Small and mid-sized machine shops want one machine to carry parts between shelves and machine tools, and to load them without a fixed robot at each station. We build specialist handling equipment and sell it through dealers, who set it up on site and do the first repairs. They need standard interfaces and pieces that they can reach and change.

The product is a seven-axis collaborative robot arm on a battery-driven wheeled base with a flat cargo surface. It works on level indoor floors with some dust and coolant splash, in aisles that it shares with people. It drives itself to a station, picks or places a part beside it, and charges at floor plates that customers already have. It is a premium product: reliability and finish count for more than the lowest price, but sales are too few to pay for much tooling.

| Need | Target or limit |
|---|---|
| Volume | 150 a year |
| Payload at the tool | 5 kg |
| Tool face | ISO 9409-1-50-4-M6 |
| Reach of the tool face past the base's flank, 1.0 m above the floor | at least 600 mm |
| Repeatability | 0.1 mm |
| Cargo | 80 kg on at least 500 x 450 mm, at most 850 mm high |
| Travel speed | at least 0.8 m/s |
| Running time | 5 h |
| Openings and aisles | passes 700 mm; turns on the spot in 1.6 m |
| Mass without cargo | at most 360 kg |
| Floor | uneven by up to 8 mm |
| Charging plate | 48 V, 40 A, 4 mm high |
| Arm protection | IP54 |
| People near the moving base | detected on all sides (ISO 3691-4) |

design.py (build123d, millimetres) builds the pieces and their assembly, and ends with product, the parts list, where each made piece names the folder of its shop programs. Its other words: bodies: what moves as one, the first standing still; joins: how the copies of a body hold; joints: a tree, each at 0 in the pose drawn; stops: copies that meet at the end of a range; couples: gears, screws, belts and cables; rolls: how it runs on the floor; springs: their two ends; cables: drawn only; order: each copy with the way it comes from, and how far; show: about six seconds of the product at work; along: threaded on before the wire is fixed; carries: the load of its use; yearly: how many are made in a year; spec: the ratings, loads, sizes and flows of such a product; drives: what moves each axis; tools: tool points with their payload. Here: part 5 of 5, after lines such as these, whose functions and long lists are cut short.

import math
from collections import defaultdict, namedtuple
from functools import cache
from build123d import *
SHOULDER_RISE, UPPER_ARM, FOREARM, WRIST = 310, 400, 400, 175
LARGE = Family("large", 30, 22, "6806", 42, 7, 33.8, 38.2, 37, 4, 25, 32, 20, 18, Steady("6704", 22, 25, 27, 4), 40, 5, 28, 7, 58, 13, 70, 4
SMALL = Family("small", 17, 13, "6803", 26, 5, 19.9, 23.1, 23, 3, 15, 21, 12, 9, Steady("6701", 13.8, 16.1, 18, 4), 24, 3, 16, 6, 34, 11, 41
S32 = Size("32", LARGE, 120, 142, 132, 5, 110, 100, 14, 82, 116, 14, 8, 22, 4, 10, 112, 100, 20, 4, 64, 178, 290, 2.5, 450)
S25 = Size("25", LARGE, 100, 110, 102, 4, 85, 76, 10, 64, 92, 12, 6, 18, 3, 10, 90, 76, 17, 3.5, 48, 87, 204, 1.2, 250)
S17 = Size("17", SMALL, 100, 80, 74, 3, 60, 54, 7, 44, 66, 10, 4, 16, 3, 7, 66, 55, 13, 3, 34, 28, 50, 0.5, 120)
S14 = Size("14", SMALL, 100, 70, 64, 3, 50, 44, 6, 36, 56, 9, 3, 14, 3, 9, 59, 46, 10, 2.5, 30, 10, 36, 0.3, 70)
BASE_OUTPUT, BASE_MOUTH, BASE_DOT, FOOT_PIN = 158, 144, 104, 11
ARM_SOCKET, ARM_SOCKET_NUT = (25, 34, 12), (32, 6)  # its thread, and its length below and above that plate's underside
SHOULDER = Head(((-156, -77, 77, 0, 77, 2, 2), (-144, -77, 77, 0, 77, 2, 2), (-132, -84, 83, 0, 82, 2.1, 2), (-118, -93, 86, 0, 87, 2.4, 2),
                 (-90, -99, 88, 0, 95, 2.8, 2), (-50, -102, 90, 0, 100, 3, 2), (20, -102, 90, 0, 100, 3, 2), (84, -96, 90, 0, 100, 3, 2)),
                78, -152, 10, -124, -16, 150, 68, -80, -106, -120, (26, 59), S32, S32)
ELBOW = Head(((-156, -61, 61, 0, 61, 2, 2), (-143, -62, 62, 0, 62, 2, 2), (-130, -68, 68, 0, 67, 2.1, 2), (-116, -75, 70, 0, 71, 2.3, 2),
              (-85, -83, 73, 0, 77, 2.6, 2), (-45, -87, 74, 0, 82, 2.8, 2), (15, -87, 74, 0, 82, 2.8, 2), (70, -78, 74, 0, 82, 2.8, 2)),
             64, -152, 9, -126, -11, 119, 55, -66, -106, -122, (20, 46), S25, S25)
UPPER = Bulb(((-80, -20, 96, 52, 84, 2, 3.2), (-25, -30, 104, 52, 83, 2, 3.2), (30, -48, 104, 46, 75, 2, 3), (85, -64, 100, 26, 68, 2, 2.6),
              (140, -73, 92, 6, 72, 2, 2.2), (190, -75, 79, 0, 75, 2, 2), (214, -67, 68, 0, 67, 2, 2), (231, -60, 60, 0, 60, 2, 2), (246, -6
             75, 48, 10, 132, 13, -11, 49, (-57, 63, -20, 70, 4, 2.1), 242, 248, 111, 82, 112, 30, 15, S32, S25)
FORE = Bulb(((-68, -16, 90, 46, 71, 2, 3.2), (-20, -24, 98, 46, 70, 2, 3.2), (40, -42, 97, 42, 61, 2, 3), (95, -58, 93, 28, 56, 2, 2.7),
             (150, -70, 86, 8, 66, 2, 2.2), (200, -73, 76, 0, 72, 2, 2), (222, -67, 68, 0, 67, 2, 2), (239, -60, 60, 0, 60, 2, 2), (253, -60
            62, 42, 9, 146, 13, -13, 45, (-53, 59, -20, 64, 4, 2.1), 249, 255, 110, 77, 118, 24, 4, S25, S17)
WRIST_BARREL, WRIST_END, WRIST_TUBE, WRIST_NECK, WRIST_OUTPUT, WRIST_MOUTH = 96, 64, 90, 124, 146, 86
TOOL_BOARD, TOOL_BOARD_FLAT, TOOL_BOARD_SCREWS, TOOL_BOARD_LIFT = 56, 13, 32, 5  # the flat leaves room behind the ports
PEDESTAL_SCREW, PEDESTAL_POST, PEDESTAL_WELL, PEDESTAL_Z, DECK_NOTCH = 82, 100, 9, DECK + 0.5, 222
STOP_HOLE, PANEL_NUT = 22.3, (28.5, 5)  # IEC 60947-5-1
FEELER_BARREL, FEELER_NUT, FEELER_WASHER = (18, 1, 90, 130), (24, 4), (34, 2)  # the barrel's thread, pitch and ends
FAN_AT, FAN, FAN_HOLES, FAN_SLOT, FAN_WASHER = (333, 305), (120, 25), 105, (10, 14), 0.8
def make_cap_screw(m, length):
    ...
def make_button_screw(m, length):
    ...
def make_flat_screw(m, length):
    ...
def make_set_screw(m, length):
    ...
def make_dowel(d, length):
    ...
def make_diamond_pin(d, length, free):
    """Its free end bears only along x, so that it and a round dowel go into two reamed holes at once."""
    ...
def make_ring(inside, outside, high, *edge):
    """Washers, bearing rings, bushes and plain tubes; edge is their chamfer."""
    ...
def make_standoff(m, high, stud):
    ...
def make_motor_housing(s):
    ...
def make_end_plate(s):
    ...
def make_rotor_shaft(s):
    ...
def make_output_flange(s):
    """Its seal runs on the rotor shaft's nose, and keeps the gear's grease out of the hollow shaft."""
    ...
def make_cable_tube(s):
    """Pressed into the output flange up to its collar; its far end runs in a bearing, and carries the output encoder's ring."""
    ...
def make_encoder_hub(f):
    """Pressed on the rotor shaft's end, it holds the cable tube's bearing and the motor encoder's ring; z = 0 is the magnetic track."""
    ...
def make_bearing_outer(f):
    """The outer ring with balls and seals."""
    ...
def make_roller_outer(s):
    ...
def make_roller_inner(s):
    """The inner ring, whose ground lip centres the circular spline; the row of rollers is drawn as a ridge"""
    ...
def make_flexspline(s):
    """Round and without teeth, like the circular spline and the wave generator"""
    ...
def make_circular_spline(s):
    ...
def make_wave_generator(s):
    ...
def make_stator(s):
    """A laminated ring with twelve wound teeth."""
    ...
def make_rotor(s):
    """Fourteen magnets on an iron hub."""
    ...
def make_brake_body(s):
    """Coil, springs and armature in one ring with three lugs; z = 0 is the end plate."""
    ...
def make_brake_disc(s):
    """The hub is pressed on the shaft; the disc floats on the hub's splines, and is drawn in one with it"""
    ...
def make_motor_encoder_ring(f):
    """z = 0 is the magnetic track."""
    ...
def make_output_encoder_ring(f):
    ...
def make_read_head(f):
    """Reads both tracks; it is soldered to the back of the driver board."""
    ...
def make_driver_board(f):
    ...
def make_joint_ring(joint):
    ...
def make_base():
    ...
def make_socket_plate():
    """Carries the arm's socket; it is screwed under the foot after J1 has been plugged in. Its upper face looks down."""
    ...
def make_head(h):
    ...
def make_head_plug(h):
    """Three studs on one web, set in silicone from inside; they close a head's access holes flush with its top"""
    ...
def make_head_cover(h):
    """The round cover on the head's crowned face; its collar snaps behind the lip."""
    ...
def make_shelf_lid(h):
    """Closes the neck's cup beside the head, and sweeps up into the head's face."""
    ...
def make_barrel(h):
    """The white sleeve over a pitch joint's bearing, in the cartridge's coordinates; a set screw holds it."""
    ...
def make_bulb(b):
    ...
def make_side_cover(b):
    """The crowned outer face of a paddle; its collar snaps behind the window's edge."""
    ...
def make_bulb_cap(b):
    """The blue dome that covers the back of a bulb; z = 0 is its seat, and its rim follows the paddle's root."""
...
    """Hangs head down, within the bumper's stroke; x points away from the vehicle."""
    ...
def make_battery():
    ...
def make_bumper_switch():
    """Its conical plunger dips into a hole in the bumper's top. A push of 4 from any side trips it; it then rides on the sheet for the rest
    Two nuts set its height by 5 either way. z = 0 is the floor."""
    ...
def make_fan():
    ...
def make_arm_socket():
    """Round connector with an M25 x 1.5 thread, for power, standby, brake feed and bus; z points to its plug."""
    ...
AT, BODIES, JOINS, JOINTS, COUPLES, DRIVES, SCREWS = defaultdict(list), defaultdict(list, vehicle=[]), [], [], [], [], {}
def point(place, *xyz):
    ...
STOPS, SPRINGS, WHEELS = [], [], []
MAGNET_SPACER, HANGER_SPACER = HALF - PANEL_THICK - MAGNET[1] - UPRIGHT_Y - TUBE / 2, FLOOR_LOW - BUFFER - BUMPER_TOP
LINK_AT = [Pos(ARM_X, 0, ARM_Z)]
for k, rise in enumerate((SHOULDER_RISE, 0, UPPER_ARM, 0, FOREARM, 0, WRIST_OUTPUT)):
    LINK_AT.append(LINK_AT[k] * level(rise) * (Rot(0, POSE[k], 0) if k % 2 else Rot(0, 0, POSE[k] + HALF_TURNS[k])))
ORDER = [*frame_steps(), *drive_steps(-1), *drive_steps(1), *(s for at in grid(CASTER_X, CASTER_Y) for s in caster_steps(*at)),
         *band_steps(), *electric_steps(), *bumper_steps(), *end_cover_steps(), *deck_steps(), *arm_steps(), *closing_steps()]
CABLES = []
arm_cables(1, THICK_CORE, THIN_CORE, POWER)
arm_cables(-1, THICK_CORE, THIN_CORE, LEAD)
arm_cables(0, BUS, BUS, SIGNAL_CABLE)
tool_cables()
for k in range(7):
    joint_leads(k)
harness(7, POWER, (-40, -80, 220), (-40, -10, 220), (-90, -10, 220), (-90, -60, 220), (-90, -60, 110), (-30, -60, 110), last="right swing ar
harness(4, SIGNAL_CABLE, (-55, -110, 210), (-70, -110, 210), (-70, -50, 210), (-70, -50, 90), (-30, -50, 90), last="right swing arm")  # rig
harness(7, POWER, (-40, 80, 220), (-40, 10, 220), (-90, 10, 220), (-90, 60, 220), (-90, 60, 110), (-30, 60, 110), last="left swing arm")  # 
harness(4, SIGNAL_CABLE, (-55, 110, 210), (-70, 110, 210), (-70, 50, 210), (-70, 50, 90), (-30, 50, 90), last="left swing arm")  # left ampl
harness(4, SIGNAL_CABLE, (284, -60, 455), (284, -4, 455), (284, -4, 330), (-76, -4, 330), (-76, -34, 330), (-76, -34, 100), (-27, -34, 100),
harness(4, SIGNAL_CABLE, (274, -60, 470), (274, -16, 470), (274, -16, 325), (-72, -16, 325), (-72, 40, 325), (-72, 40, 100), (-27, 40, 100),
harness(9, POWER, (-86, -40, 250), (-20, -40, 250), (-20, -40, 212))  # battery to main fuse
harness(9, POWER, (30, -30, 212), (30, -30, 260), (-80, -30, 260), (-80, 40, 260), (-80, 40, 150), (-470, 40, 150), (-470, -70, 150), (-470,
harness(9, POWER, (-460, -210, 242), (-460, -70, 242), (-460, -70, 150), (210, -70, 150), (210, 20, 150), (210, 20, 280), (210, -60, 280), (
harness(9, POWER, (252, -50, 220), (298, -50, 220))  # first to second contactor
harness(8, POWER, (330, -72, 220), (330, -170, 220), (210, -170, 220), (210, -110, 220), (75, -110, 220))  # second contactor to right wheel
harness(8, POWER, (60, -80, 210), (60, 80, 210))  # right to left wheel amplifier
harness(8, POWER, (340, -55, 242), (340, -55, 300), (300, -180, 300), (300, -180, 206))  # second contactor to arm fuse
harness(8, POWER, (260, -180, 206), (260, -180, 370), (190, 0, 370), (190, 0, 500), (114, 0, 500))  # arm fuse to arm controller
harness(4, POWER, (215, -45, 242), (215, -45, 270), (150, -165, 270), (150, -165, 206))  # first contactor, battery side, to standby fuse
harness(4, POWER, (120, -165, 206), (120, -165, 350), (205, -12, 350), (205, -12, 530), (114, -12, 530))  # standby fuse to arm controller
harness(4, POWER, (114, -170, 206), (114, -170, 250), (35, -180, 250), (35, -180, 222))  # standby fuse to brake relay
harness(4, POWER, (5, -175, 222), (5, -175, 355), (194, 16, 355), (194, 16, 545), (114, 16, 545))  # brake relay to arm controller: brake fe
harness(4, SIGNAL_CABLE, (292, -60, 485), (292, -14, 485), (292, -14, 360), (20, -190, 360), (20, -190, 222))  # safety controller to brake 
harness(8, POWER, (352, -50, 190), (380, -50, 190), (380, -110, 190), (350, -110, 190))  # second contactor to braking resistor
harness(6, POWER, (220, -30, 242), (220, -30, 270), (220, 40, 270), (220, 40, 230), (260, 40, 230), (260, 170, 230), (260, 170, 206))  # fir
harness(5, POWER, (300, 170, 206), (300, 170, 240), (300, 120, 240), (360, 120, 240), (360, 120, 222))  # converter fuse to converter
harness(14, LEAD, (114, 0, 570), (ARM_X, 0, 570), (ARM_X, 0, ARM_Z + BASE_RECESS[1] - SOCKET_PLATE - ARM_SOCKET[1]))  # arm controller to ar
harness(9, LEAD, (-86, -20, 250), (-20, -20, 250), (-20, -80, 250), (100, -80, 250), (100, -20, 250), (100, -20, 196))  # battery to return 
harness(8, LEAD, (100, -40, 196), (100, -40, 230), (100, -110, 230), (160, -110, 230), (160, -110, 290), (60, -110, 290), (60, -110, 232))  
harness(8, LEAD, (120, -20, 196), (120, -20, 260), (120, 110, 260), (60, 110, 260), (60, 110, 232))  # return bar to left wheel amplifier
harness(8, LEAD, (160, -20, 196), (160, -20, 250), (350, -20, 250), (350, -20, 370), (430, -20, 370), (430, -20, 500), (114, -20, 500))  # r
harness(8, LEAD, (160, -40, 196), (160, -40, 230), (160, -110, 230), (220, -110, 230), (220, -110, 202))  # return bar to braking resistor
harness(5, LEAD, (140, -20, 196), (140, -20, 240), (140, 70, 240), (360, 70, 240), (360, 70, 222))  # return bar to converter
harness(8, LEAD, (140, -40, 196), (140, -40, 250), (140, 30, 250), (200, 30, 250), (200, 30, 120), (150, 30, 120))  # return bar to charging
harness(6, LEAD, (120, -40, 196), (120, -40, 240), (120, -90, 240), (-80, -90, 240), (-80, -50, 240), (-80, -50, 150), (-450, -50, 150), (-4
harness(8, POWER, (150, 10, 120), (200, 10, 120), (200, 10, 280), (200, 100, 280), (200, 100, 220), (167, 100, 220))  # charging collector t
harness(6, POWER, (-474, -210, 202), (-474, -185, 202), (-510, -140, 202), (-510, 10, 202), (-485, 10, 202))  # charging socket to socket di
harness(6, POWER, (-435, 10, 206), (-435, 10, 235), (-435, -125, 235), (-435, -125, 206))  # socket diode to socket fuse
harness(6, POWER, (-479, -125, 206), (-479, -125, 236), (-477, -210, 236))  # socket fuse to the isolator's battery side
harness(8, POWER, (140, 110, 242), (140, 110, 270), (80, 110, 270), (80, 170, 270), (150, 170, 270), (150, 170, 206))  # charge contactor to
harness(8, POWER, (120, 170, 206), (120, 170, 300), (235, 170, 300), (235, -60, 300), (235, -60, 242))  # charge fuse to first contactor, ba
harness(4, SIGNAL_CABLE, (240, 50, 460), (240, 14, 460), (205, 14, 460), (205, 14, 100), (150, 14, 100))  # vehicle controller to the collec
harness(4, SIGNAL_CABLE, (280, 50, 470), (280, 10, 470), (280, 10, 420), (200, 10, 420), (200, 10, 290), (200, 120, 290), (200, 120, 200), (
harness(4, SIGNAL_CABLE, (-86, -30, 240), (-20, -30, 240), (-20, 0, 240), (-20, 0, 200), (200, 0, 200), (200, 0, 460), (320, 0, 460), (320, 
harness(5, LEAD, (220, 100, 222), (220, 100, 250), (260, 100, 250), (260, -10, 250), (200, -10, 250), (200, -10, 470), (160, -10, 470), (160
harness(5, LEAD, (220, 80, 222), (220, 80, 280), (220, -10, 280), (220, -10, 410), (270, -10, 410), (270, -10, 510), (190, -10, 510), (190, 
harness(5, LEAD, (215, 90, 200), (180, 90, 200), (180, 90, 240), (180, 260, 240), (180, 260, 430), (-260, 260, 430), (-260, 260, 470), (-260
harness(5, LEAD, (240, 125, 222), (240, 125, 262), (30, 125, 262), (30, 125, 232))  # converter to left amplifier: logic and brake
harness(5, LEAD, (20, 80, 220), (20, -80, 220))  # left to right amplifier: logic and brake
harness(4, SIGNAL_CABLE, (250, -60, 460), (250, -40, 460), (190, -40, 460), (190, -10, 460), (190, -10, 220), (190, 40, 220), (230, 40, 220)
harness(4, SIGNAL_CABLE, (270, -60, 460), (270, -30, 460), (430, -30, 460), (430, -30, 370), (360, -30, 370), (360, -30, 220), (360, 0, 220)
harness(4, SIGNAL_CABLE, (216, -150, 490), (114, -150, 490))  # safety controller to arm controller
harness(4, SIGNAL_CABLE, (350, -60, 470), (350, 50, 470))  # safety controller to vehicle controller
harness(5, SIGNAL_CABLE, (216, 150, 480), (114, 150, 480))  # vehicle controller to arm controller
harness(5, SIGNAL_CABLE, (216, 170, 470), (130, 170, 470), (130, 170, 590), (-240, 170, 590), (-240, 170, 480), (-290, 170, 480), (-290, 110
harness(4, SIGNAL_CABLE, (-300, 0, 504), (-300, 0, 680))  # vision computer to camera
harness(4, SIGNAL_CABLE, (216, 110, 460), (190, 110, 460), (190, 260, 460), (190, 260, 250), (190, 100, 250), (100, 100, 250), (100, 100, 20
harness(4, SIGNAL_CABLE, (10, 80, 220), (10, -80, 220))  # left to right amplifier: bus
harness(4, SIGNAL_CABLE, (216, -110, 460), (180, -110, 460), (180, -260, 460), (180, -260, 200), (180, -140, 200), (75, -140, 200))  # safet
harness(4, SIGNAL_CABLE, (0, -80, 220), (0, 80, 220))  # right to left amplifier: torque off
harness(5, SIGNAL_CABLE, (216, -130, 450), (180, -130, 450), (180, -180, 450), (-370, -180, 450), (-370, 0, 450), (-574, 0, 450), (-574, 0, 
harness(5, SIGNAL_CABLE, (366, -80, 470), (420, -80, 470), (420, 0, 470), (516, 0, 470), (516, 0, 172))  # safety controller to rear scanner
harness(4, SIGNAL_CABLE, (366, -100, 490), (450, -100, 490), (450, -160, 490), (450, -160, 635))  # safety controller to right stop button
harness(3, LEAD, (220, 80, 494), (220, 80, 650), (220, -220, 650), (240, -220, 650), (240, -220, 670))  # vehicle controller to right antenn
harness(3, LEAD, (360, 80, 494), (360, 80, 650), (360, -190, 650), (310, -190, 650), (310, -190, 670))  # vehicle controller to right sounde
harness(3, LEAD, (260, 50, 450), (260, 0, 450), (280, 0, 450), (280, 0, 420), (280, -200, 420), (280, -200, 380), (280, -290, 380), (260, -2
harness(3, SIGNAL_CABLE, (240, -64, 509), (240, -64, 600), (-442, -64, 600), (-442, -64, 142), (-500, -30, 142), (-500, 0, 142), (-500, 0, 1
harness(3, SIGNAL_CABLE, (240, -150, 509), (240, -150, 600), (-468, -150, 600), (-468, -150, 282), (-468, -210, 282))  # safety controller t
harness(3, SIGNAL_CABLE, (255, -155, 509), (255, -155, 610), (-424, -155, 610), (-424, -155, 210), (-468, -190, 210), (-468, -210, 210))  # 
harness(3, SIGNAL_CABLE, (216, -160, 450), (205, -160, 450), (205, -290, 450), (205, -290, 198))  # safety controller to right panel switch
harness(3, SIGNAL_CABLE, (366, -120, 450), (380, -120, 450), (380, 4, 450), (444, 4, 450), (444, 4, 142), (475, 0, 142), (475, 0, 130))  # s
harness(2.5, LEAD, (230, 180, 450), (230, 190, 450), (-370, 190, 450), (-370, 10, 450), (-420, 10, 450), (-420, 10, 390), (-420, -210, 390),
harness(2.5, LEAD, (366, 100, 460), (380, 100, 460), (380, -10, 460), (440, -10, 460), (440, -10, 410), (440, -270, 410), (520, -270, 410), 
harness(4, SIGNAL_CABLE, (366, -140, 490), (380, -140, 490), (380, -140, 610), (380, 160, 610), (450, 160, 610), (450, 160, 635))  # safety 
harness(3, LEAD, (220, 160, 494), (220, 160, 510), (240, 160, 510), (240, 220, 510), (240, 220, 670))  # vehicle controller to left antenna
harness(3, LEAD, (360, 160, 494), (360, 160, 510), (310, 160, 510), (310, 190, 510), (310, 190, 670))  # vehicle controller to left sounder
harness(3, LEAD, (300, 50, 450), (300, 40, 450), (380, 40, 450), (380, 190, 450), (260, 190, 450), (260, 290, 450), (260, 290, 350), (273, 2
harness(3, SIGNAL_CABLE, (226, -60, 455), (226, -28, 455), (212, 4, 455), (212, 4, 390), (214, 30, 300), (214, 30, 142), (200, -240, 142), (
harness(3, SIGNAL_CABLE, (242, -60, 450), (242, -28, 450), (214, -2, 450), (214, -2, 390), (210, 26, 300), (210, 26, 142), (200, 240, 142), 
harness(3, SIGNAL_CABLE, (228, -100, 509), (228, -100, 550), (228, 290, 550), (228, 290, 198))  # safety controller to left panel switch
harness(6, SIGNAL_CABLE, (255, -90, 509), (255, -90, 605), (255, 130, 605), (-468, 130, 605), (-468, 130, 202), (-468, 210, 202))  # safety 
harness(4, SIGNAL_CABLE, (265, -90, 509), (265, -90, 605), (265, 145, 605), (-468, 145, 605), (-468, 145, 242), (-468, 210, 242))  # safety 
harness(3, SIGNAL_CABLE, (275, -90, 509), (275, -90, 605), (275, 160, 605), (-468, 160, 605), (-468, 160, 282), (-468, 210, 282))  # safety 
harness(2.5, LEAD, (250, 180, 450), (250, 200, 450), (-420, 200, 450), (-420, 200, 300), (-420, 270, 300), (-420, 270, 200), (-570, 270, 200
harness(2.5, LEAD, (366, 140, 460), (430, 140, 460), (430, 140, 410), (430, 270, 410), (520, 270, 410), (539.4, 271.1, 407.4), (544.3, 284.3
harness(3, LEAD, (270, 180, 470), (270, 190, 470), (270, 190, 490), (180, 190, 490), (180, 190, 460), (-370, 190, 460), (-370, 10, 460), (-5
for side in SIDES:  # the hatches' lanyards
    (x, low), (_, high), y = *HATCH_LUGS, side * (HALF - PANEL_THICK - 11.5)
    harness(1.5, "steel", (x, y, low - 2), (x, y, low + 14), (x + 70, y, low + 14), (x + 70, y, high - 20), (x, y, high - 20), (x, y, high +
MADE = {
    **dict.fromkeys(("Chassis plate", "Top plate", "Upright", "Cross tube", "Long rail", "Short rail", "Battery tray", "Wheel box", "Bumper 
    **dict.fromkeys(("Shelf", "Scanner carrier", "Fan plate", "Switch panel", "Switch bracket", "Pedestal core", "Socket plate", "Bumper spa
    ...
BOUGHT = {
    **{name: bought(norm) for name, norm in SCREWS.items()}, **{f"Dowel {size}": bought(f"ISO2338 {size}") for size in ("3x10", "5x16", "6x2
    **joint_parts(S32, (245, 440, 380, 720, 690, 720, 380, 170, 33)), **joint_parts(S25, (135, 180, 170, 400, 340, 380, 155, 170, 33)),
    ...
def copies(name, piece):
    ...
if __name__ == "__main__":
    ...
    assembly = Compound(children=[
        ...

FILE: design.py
        *copies("Panel nut", make_ring(22, *PANEL_NUT)),  # Panel nut
        *copies("Isolator", make_isolator()),  # Isolator
        *copies("Reset button", make_panel_body(10)),  # Reset button
        *copies("Pendant socket", make_panel_body(6)),  # Pendant socket
        *copies("Wheel release", make_panel_body(12)),  # Wheel release
        *copies("Arm release", make_panel_body(10)),  # Arm release
        *copies("Scanner carrier", make_scanner_carrier()),  # Scanner carrier
        *copies("Laser scanner", make_scanner()),  # Laser scanner
        *copies("Fan plate", make_fan_plate()),  # Fan plate
        *copies("Fan", make_fan()),  # Fan
        *copies("Fan washer", make_ring(4.3, 9, FAN_WASHER)),  # Fan washer
        *copies("Magnet spacer", make_spacer(MAGNET_SPACER)),  # Magnet spacer
        *copies("Pot magnet", make_pot_magnet()),  # Pot magnet
        *copies("Bumper buffer", make_buffer()),  # Bumper buffer
        *copies("Bumper switch", make_bumper_switch()),  # Bumper switch
        *copies("Switch bracket", make_switch_bracket()),  # Switch bracket
        *copies("Switch nut", make_nut(FEELER_BARREL[0], *FEELER_NUT)),  # Switch nut
        *copies("Switch washer", make_ring(FEELER_BARREL[0] + 0.5, *FEELER_WASHER)),  # Switch washer
        *copies("Bumper spacer", make_spacer(HANGER_SPACER)),  # Bumper spacer
        *copies("Bumper front", make_bumper_end("front")),  # Bumper front
        *copies("Bumper rear", make_bumper_end("rear")),  # Bumper rear
        *copies("Bumper right", make_bumper_side(-1)),  # Bumper right
        *copies("Bumper left", make_bumper_side(1)),  # Bumper left
        *copies("Nose", make_nose()),  # Nose
        *copies("Skirt", make_skirt()),  # Skirt
        *copies("Tail", make_tail()),  # Tail
        *copies("Light strip", make_light_strip()),  # Light strip
        *copies("Nose bracket", make_cover_bracket("front")),  # Nose bracket
        *copies("Corner light front right", make_corner_light("front", -1)),  # Corner light front right
        *copies("Corner lamp", make_lamp()),  # Corner lamp
        *copies("Corner light front left", make_corner_light("front", 1)),  # Corner light front left
        *copies("Bracket sleeve", make_bracket_sleeve()),  # Bracket sleeve
        *copies("Light board", make_light_board()),  # Light board
        *copies("Tail bracket", make_cover_bracket("rear")),  # Tail bracket
        *copies("Tail tab right", make_tail_tab(-1)),  # Tail tab right
        *copies("Tail tab left", make_tail_tab(1)),  # Tail tab left
        *copies("Corner light rear right", make_corner_light("rear", -1)),  # Corner light rear right
        *copies("Corner light rear left", make_corner_light("rear", 1)),  # Corner light rear left
        *copies("Stop button", make_panel_body(10)),  # Stop button
        *copies("Stop button head", make_stop_head()),  # Stop button head
        *copies("Deck", make_deck()),  # Deck
        *copies("Camera", make_camera()),  # Camera
        *copies("Antenna", make_antenna()),  # Antenna
        *copies("Antenna nut", make_nut(12, 18, 6)),  # Antenna nut
        *copies("Signal unit", make_signal_unit()),  # Signal unit
        *copies("Pedestal core", make_pedestal_core()),  # Pedestal core
        *copies("Dowel 6x24", make_dowel(6, 24)),  # Dowel 6x24
        *copies("Diamond pin", make_diamond_pin(6, 24, FOOT_PIN)),  # Diamond pin
        *copies("Deck bar", make_deck_bar()),  # Deck bar
        *copies("Arm socket", make_arm_socket()),  # Arm socket
        *copies("Arm socket nut", make_nut(ARM_SOCKET[0], *ARM_SOCKET_NUT)),  # Arm socket nut
        *copies("Socket plate", make_socket_plate()),  # Socket plate
        *copies("Pedestal standoff", make_standoff(4, PEDESTAL_POST, 6)),  # Pedestal standoff
        *copies("Base", make_base()),  # Base
        *copies("Shoulder", make_head(SHOULDER)),  # Shoulder
        *copies("Upper arm", make_bulb(UPPER)),  # Upper arm
        *copies("Shoulder barrel", make_barrel(SHOULDER)),  # Shoulder barrel
        *copies("Shoulder cover", make_head_cover(SHOULDER)),  # Shoulder cover
        *copies("Upper arm cover", make_side_cover(UPPER)),  # Upper arm cover
        *copies("Upper arm cap", make_bulb_cap(UPPER)),  # Upper arm cap
        *copies("Motor housing 32", make_motor_housing(S32)),  # Motor housing 32
        *copies("Stator 32", make_stator(S32)),  # Stator 32
        *copies("End plate 32", make_end_plate(S32)),  # End plate 32
        *copies("Rotor shaft 32", make_rotor_shaft(S32)),  # Rotor shaft 32
        *copies("Rotor 32", make_rotor(S32)),  # Rotor 32
        *copies("Bearing outer ring large", make_bearing_outer(LARGE)),  # Bearing outer ring large
        *copies("Bearing inner ring large", make_ring(LARGE.shaft, LARGE.inner_out, LARGE.race_wide, 0.3)),  # Bearing inner ring large
        *copies("Wave spring large", make_ring(LARGE.outer_in, LARGE.race_out - 0.4, 1)),  # Wave spring large
        *copies("Shaft seal large", make_ring(LARGE.shaft, LARGE.seal_out, LARGE.seal_wide)),  # Shaft seal large
        *copies("Flexspline 32", make_flexspline(S32)),  # Flexspline 32
        *copies("Wave generator 32", make_wave_generator(S32)),  # Wave generator 32
        *copies("Circular spline 32", make_circular_spline(S32)),  # Circular spline 32
        *copies("Crossed roller outer ring 32", make_roller_outer(S32)),  # Crossed roller outer ring 32
        *copies("Crossed roller inner ring 32", make_roller_inner(S32)),  # Crossed roller inner ring 32
        *copies("Output flange 32", make_output_flange(S32)),  # Output flange 32
        *copies("Cable tube 32", make_cable_tube(S32)),  # Cable tube 32
        *copies("Dowel 5x16", make_dowel(5, 16)),  # Dowel 5x16
        *copies("Brake 32", make_brake_body(S32)),  # Brake 32
        *copies("Brake disc 32", make_brake_disc(S32)),  # Brake disc 32
        *copies("Lead bush large", make_ring(LARGE.lead_hole - 1, LARGE.lead_hole + 0.2, LARGE.plate + 2)),  # Lead bush large
        *copies("Standoff large", make_standoff(LARGE.screw, LARGE.brake_long + 7, 7)),  # Standoff large
        *copies("Inner seal large", make_ring(LARGE.nose, LARGE.nose_seal, LARGE.seal_wide)),  # Inner seal large
        *copies("Encoder hub large", make_encoder_hub(LARGE)),  # Encoder hub large
        *copies("Tube bearing outer ring large", make_bearing_outer(LARGE.steady)),  # Tube bearing outer ring large
        *copies("Tube bearing inner ring large", make_ring(LARGE.tube, LARGE.steady.inner_out, LARGE.steady.race_wide, 0.2)),  # Tube bearing inner ring large
        *copies("Motor encoder ring large", make_motor_encoder_ring(LARGE)),  # Motor encoder ring large
        *copies("Output encoder ring large", make_output_encoder_ring(LARGE)),  # Output encoder ring large
        *copies("Driver board large", make_driver_board(LARGE)),  # Driver board large
        *copies("Encoder read head large", make_read_head(LARGE)),  # Encoder read head large
        *copies("Joint ring J1", make_joint_ring(0)),  # Joint ring J1
        *copies("Shoulder plug", make_head_plug(SHOULDER)),  # Shoulder plug
        *copies("Shoulder lid", make_shelf_lid(SHOULDER)),  # Shoulder lid
        *copies("Joint ring J2", make_joint_ring(1)),  # Joint ring J2
        *copies("Elbow", make_head(ELBOW)),  # Elbow
        *copies("Forearm", make_bulb(FORE)),  # Forearm
        *copies("Elbow barrel", make_barrel(ELBOW)),  # Elbow barrel
        *copies("Elbow cover", make_head_cover(ELBOW)),  # Elbow cover
        *copies("Forearm cover", make_side_cover(FORE)),  # Forearm cover
        *copies("Forearm cap", make_bulb_cap(FORE)),  # Forearm cap
        *copies("Motor housing 25", make_motor_housing(S25)),  # Motor housing 25
        *copies("Stator 25", make_stator(S25)),  # Stator 25
        *copies("End plate 25", make_end_plate(S25)),  # End plate 25
        *copies("Rotor shaft 25", make_rotor_shaft(S25)),  # Rotor shaft 25
        *copies("Rotor 25", make_rotor(S25)),  # Rotor 25
        *copies("Flexspline 25", make_flexspline(S25)),  # Flexspline 25
        *copies("Wave generator 25", make_wave_generator(S25)),  # Wave generator 25
        *copies("Circular spline 25", make_circular_spline(S25)),  # Circular spline 25
        *copies("Crossed roller outer ring 25", make_roller_outer(S25)),  # Crossed roller outer ring 25
        *copies("Crossed roller inner ring 25", make_roller_inner(S25)),  # Crossed roller inner ring 25
        *copies("Output flange 25", make_output_flange(S25)),  # Output flange 25
        *copies("Cable tube 25", make_cable_tube(S25)),  # Cable tube 25
        *copies("Brake 25", make_brake_body(S25)),  # Brake 25
        *copies("Brake disc 25", make_brake_disc(S25)),  # Brake disc 25
        *copies("Joint ring J3", make_joint_ring(2)),  # Joint ring J3
        *copies("Elbow plug", make_head_plug(ELBOW)),  # Elbow plug
        *copies("Elbow lid", make_shelf_lid(ELBOW)),  # Elbow lid
        *copies("Joint ring J4", make_joint_ring(3)),  # Joint ring J4
        *copies("Wrist", make_wrist()),  # Wrist
        *copies("Motor housing 17", make_motor_housing(S17)),  # Motor housing 17
        *copies("Stator 17", make_stator(S17)),  # Stator 17
        *copies("End plate 17", make_end_plate(S17)),  # End plate 17
        *copies("Rotor shaft 17", make_rotor_shaft(S17)),  # Rotor shaft 17
        *copies("Rotor 17", make_rotor(S17)),  # Rotor 17
        *copies("Bearing outer ring small", make_bearing_outer(SMALL)),  # Bearing outer ring small
        *copies("Bearing inner ring small", make_ring(SMALL.shaft, SMALL.inner_out, SMALL.race_wide, 0.3)),  # Bearing inner ring small
        *copies("Wave spring small", make_ring(SMALL.outer_in, SMALL.race_out - 0.4, 1)),  # Wave spring small
        *copies("Shaft seal small", make_ring(SMALL.shaft, SMALL.seal_out, SMALL.seal_wide)),  # Shaft seal small
        *copies("Flexspline 17", make_flexspline(S17)),  # Flexspline 17
        *copies("Wave generator 17", make_wave_generator(S17)),  # Wave generator 17
        *copies("Circular spline 17", make_circular_spline(S17)),  # Circular spline 17
        *copies("Crossed roller outer ring 17", make_roller_outer(S17)),  # Crossed roller outer ring 17
        *copies("Crossed roller inner ring 17", make_roller_inner(S17)),  # Crossed roller inner ring 17
        *copies("Output flange 17", make_output_flange(S17)),  # Output flange 17
        *copies("Cable tube 17", make_cable_tube(S17)),  # Cable tube 17
        *copies("Dowel 3x10", make_dowel(3, 10)),  # Dowel 3x10
        *copies("Brake 17", make_brake_body(S17)),  # Brake 17
        *copies("Brake disc 17", make_brake_disc(S17)),  # Brake disc 17
        *copies("Lead bush small", make_ring(SMALL.lead_hole - 1, SMALL.lead_hole + 0.2, SMALL.plate + 2)),  # Lead bush small
        *copies("Standoff small", make_standoff(SMALL.screw, SMALL.brake_long + 7, 7)),  # Standoff small
        *copies("Inner seal small", make_ring(SMALL.nose, SMALL.nose_seal, SMALL.seal_wide)),  # Inner seal small
        *copies("Encoder hub small", make_encoder_hub(SMALL)),  # Encoder hub small
        *copies("Tube bearing outer ring small", make_bearing_outer(SMALL.steady)),  # Tube bearing outer ring small
        *copies("Tube bearing inner ring small", make_ring(SMALL.tube, SMALL.steady.inner_out, SMALL.steady.race_wide, 0.2)),  # Tube bearing inner ring small
        *copies("Motor encoder ring small", make_motor_encoder_ring(SMALL)),  # Motor encoder ring small
        *copies("Output encoder ring small", make_output_encoder_ring(SMALL)),  # Output encoder ring small
        *copies("Driver board small", make_driver_board(SMALL)),  # Driver board small
        *copies("Encoder read head small", make_read_head(SMALL)),  # Encoder read head small
        *copies("Joint ring J5", make_joint_ring(4)),  # Joint ring J5
        *copies("Fork", make_fork()),  # Fork
        *copies("Fork lid", make_fork_lid()),  # Fork lid
        *copies("Joint ring J6", make_joint_ring(5)),  # Joint ring J6
        *copies("Motor housing 14", make_motor_housing(S14)),  # Motor housing 14
        *copies("Stator 14", make_stator(S14)),  # Stator 14
        *copies("End plate 14", make_end_plate(S14)),  # End plate 14
        *copies("Rotor shaft 14", make_rotor_shaft(S14)),  # Rotor shaft 14
        *copies("Rotor 14", make_rotor(S14)),  # Rotor 14
        *copies("Flexspline 14", make_flexspline(S14)),  # Flexspline 14
        *copies("Wave generator 14", make_wave_generator(S14)),  # Wave generator 14
        *copies("Circular spline 14", make_circular_spline(S14)),  # Circular spline 14
        *copies("Crossed roller outer ring 14", make_roller_outer(S14)),  # Crossed roller outer ring 14
        *copies("Crossed roller inner ring 14", make_roller_inner(S14)),  # Crossed roller inner ring 14
        *copies("Output flange 14", make_output_flange(S14)),  # Output flange 14
        *copies("Cable tube 14", make_cable_tube(S14)),  # Cable tube 14
        *copies("Brake 14", make_brake_body(S14)),  # Brake 14
        *copies("Brake disc 14", make_brake_disc(S14)),  # Brake disc 14
        *copies("Joint ring J7", make_joint_ring(6)),  # Joint ring J7
        *copies("Tool housing", make_tool_housing()),  # Tool housing
        *copies("Guiding button", make_tool_port(9)),  # Guiding button
        *copies("Gripper socket", make_tool_port(4)),  # Gripper socket
        *copies("Board spacer", make_ring(2.7, 5, TOOL_BOARD_LIFT)),  # Board spacer
        *copies("Tool board", make_tool_board()),  # Tool board
        *copies("Tool flange", make_tool_flange()),  # Tool flange
        *copies("Wrist cap", make_wrist_cap()),  # Wrist cap
        *copies("Fork cover", make_fork_cover()),  # Fork cover
        *copies("Pedestal half", make_pedestal_half()),  # Pedestal half
        *copies("Post", make_post()),  # Post
        *copies("Cargo plate", make_cargo_plate()),  # Cargo plate
        *copies("Battery", make_battery()),  # Battery
        *copies("Side panel", make_side_panel()),  # Side panel
        *copies("Hatch frame", make_hatch_frame()),  # Hatch frame
        *copies("Hatch", make_hatch()),  # Hatch
        *copies("Panel rest", make_panel_rest()),  # Panel rest
        *copies("Panel stiffener", make_panel_stiffener()),  # Panel stiffener
        *copies("Hatch lug", make_hatch_lug()),  # Hatch lug
        *copies("Panel actuator", make_panel_actuator()),  # Panel actuator
        *copies("Hatch magnet", make_disc_magnet()),  # Hatch magnet
        *copies("Filter mat", make_filter_mat()),  # Filter mat
        *copies("Button screw M3x8", make_button_screw(3, 8)),  # Button screw M3x8
        *copies("Button screw M4x12", make_button_screw(4, 12)),  # Button screw M4x12
        *copies("Button screw M5x10", make_button_screw(5, 10)),  # Button screw M5x10
        *copies("Button screw M5x20", make_button_screw(5, 20)),  # Button screw M5x20
        *copies("Button screw M6x12", make_button_screw(6, 12)),  # Button screw M6x12
        *copies("Button screw M6x12, thread lock", make_button_screw(6, 12)),  # Button screw M6x12, thread lock
        *copies("Button screw M6x16", make_button_screw(6, 16)),  # Button screw M6x16
        *copies("Button screw M6x20", make_button_screw(6, 20)),  # Button screw M6x20
        *copies("Button screw M8x25, thread lock", make_button_screw(8, 25)),  # Button screw M8x25, thread lock
        *copies("Cap screw M2.5x8", make_cap_screw(2.5, 8)),  # Cap screw M2.5x8
        *copies("Cap screw M2.5x10", make_cap_screw(2.5, 10)),  # Cap screw M2.5x10
        *copies("Cap screw M2.5x10, thread lock", make_cap_screw(2.5, 10)),  # Cap screw M2.5x10, thread lock
        *copies("Cap screw M3x8", make_cap_screw(3, 8)),  # Cap screw M3x8
        *copies("Cap screw M3x10", make_cap_screw(3, 10)),  # Cap screw M3x10
        *copies("Cap screw M3x10, thread lock", make_cap_screw(3, 10)),  # Cap screw M3x10, thread lock
        *copies("Cap screw M3x12", make_cap_screw(3, 12)),  # Cap screw M3x12
        *copies("Cap screw M3x12, thread lock", make_cap_screw(3, 12)),  # Cap screw M3x12, thread lock
        *copies("Cap screw M3x20, thread lock", make_cap_screw(3, 20)),  # Cap screw M3x20, thread lock
        *copies("Cap screw M3x25, thread lock", make_cap_screw(3, 25)),  # Cap screw M3x25, thread lock
        *copies("Cap screw M3x35, thread lock", make_cap_screw(3, 35)),  # Cap screw M3x35, thread lock
        *copies("Cap screw M4x8", make_cap_screw(4, 8)),  # Cap screw M4x8
        *copies("Cap screw M4x10", make_cap_screw(4, 10)),  # Cap screw M4x10
        *copies("Cap screw M4x10, thread lock", make_cap_screw(4, 10)),  # Cap screw M4x10, thread lock
        *copies("Cap screw M4x12, thread lock", make_cap_screw(4, 12)),  # Cap screw M4x12, thread lock
        *copies("Cap screw M4x30", make_cap_screw(4, 30)),  # Cap screw M4x30
        *copies("Cap screw M4x30, thread lock", make_cap_screw(4, 30)),  # Cap screw M4x30, thread lock
        *copies("Cap screw M4x40, thread lock", make_cap_screw(4, 40)),  # Cap screw M4x40, thread lock
        *copies("Cap screw M5x35, thread lock", make_cap_screw(5, 35)),  # Cap screw M5x35, thread lock
        *copies("Cap screw M5x45, thread lock", make_cap_screw(5, 45)),  # Cap screw M5x45, thread lock
        *copies("Cap screw M6x16, thread lock", make_cap_screw(6, 16)),  # Cap screw M6x16, thread lock
        *copies("Cap screw M6x20", make_cap_screw(6, 20)),  # Cap screw M6x20
        *copies("Cap screw M6x70, thread lock", make_cap_screw(6, 70)),  # Cap screw M6x70, thread lock
        *copies("Cap screw M8x16, thread lock", make_cap_screw(8, 16)),  # Cap screw M8x16, thread lock
        *copies("Cap screw M8x20, thread lock", make_cap_screw(8, 20)),  # Cap screw M8x20, thread lock
        *copies("Cap screw M8x25", make_cap_screw(8, 25)),  # Cap screw M8x25
        *copies("Cap screw M8x90, thread lock", make_cap_screw(8, 90)),  # Cap screw M8x90, thread lock
        *copies("Cap screw M10x30", make_cap_screw(10, 30)),  # Cap screw M10x30
        *copies("Flat screw M4x10", make_flat_screw(4, 10)),  # Flat screw M4x10
        *copies("Flat screw M6x70", make_flat_screw(6, 70)),  # Flat screw M6x70
        *copies("Flat screw M8x25", make_flat_screw(8, 25)),  # Flat screw M8x25
        *copies("Set screw M4x4, thread lock", make_set_screw(4, 4)),  # Set screw M4x4, thread lock
        *copies("Set screw M10x25", make_set_screw(10, 25)),  # Set screw M10x25
    ])

product = {
    "name": "HSCR5 mobile manipulator: seven-axis collaborative robot arm on a wheeled base",
    "yearly": 150,
    "pieces": {**{name: {"folder": name.lower().replace(" ", "_"), "material": material, "finish": finish} for name, (material, finish) in MADE.items()}, **BOUGHT},
    "bodies": dict(BODIES),
    "joins": JOINS,
    "joints": JOINTS,
    "couples": COUPLES,
    "stops": STOPS,
    "springs": SPRINGS,
    "drives": DRIVES,
    "rolls": {"along": [-1, 0, 0], "wheels": WHEELS},
    "tools": [{"on": "Tool flange-1", "at": point(LINK_AT[7], 0, 0, WRIST - WRIST_OUTPUT), "payload_kg": 5}],
    "carries": [{"on": ["Cargo plate-1"], "newtons": 800}],

    # Rails
    #   48 V, battery 60 Ah, fused 80 A: isolator, two contactors in series, then wheel amplifiers (2 x 30 A peak), arm controller and braking resistor;
    #     16 mm2 to the contactors, 10 mm2 beyond. The minus of each comes back to the battery by the return bar.
    #   Charging at the dock, 40 A: collector, charge contactor, 50 A fuse, isolator, battery. The contactor closes only when the shoes are down on a dock.
    #   Charging by hand, 20 A: socket, blocking diode, 25 A fuse, the isolator's battery side. It needs no 24 V, so it wakes a flat battery, and the diode keeps the pins dead.
    #   48 V arm, fused 40 A, 400 W mean and 1800 W peak from the arm controller: through the foot's socket and from driver board to driver board, for the bridges only;
    #     4 mm2 and XT60 to J4; beyond it 0.75 mm2 and Micro-Fit, behind a fuse of 8 A on J4's board, where the three motors take 310 W.
    #   48 V standby, fed ahead of the contactors through a 4 A fuse: the arm controller's computer, and 0.6 A by the bus cable for the joints' logic and encoders and for the tool board.
    #   48 V brake feed, 0.9 A: from the standby fuse through the brake relay's two contacts, the arm controller and a core of its own in the bus cable, for the seven joint brakes only.
    #   24 V, 12 A from the converter, fed ahead of the contactors through a 15 A fuse: vehicle, safety and vision controllers, the amplifiers' logic and the wheel brakes,
    #     scanners, camera, fans, lamps, sounders, collector, coils of contactors and brake relay.
    #   12 V and 3.3 V on each driver board, 24 V 0.8 A on the tool board: step-down converters from the standby 48 V.
    # Loads
    #   J1 to J4 motors (12 A peak) and J5 to J7 motors (4 A peak): the three half bridges of their joint's board, by the motor lead through the end plate.
    #   Joint brakes, 48 V 6 W: between the brake feed and a low-side switch with its diode on the same board, by the brake lead; they close when either opens.
    #     The board reads the coil's voltage, so a switch that has failed shut is found at the next start.
    #   Motor and output encoders: the read head on the board's back, SPI. The boards and the tool board share one CAN pair, ended on the tool board.
    #   Wheel motors and their brakes: one amplifier each, by the motor cable. Each encoder has one grey cable to its amplifier, and one from its safe output to the safety controller,
    #     which watches standstill and speed, chooses the scanners' fields by speed, and takes the torque off if a limit is passed.
    #   Scanners and bumper switches: two-channel inputs of the safety controller, which has wheels and arm brake to a monitored standstill with their power on.
    #     The scanners' fields stop the vehicle from full speed. The bumper leads nose and tail by its stroke and answers only at creeping speed; no scanner sees the flanks:
    #     so it docks and turns on the spot only in marked zones that people keep out of, with its sounders on and its corners at a monitored 0.1 m/s.
    #   Charging socket's pilot contacts: a two-channel input of the safety controller, which keeps the wheels' torque off while a plug is in.
    #   Stop buttons, pendant and panel switches: the same controlled stop, after which it drops the brake relay, then both contactors and the amplifiers' torque, until the reset button is pressed.
    #     Computers, encoders and the gripper stay on.
    #   Wheel release and arm release: inputs of the safety controller, which act with the contactors open. The key lifts both wheel brakes; while the button is held,
    #     the brake relay closes, and the joint that is pushed by hand has its brake eased in short pulses. With a flat battery they work from the hand charger.
    #   Guiding button and gripper socket: the tool board. Camera: the vision computer.
    #   Fans, lamps, sounders, antennas, battery management, collector and charge contactor: the vehicle controller.
    # The 48 V leads between the units are single cores; every other cable has several.
    # Cables are tied to frame and links beside each plug; the ties aren't drawn
    "cables": CABLES,
    "order": ORDER,
    "show": [{"move": {"roll": 500, "J2": 35, "J4": 10, "J6": -30}, "seconds": 1.5},
             {"move": {"J1": 85, "J3": 20, "J5": -25, "J7": 90}, "seconds": 1.5},
             {"move": {"J2": -12, "J3": 0, "J4": -22, "J5": 0, "J6": -25}, "seconds": 1},
             {"move": {"J2": 25, "J4": 5, "J6": -35, "J7": -95}, "seconds": 1.2},
             {"move": {"J1": 0, "J2": 0, "J4": 0, "J6": -15, "J7": 0}, "seconds": 1.5}],
    "spec": {"size": [1335, 620, None], "grams": 322000, "volts": 48, "watts": 570, "run_hours": 5},
}
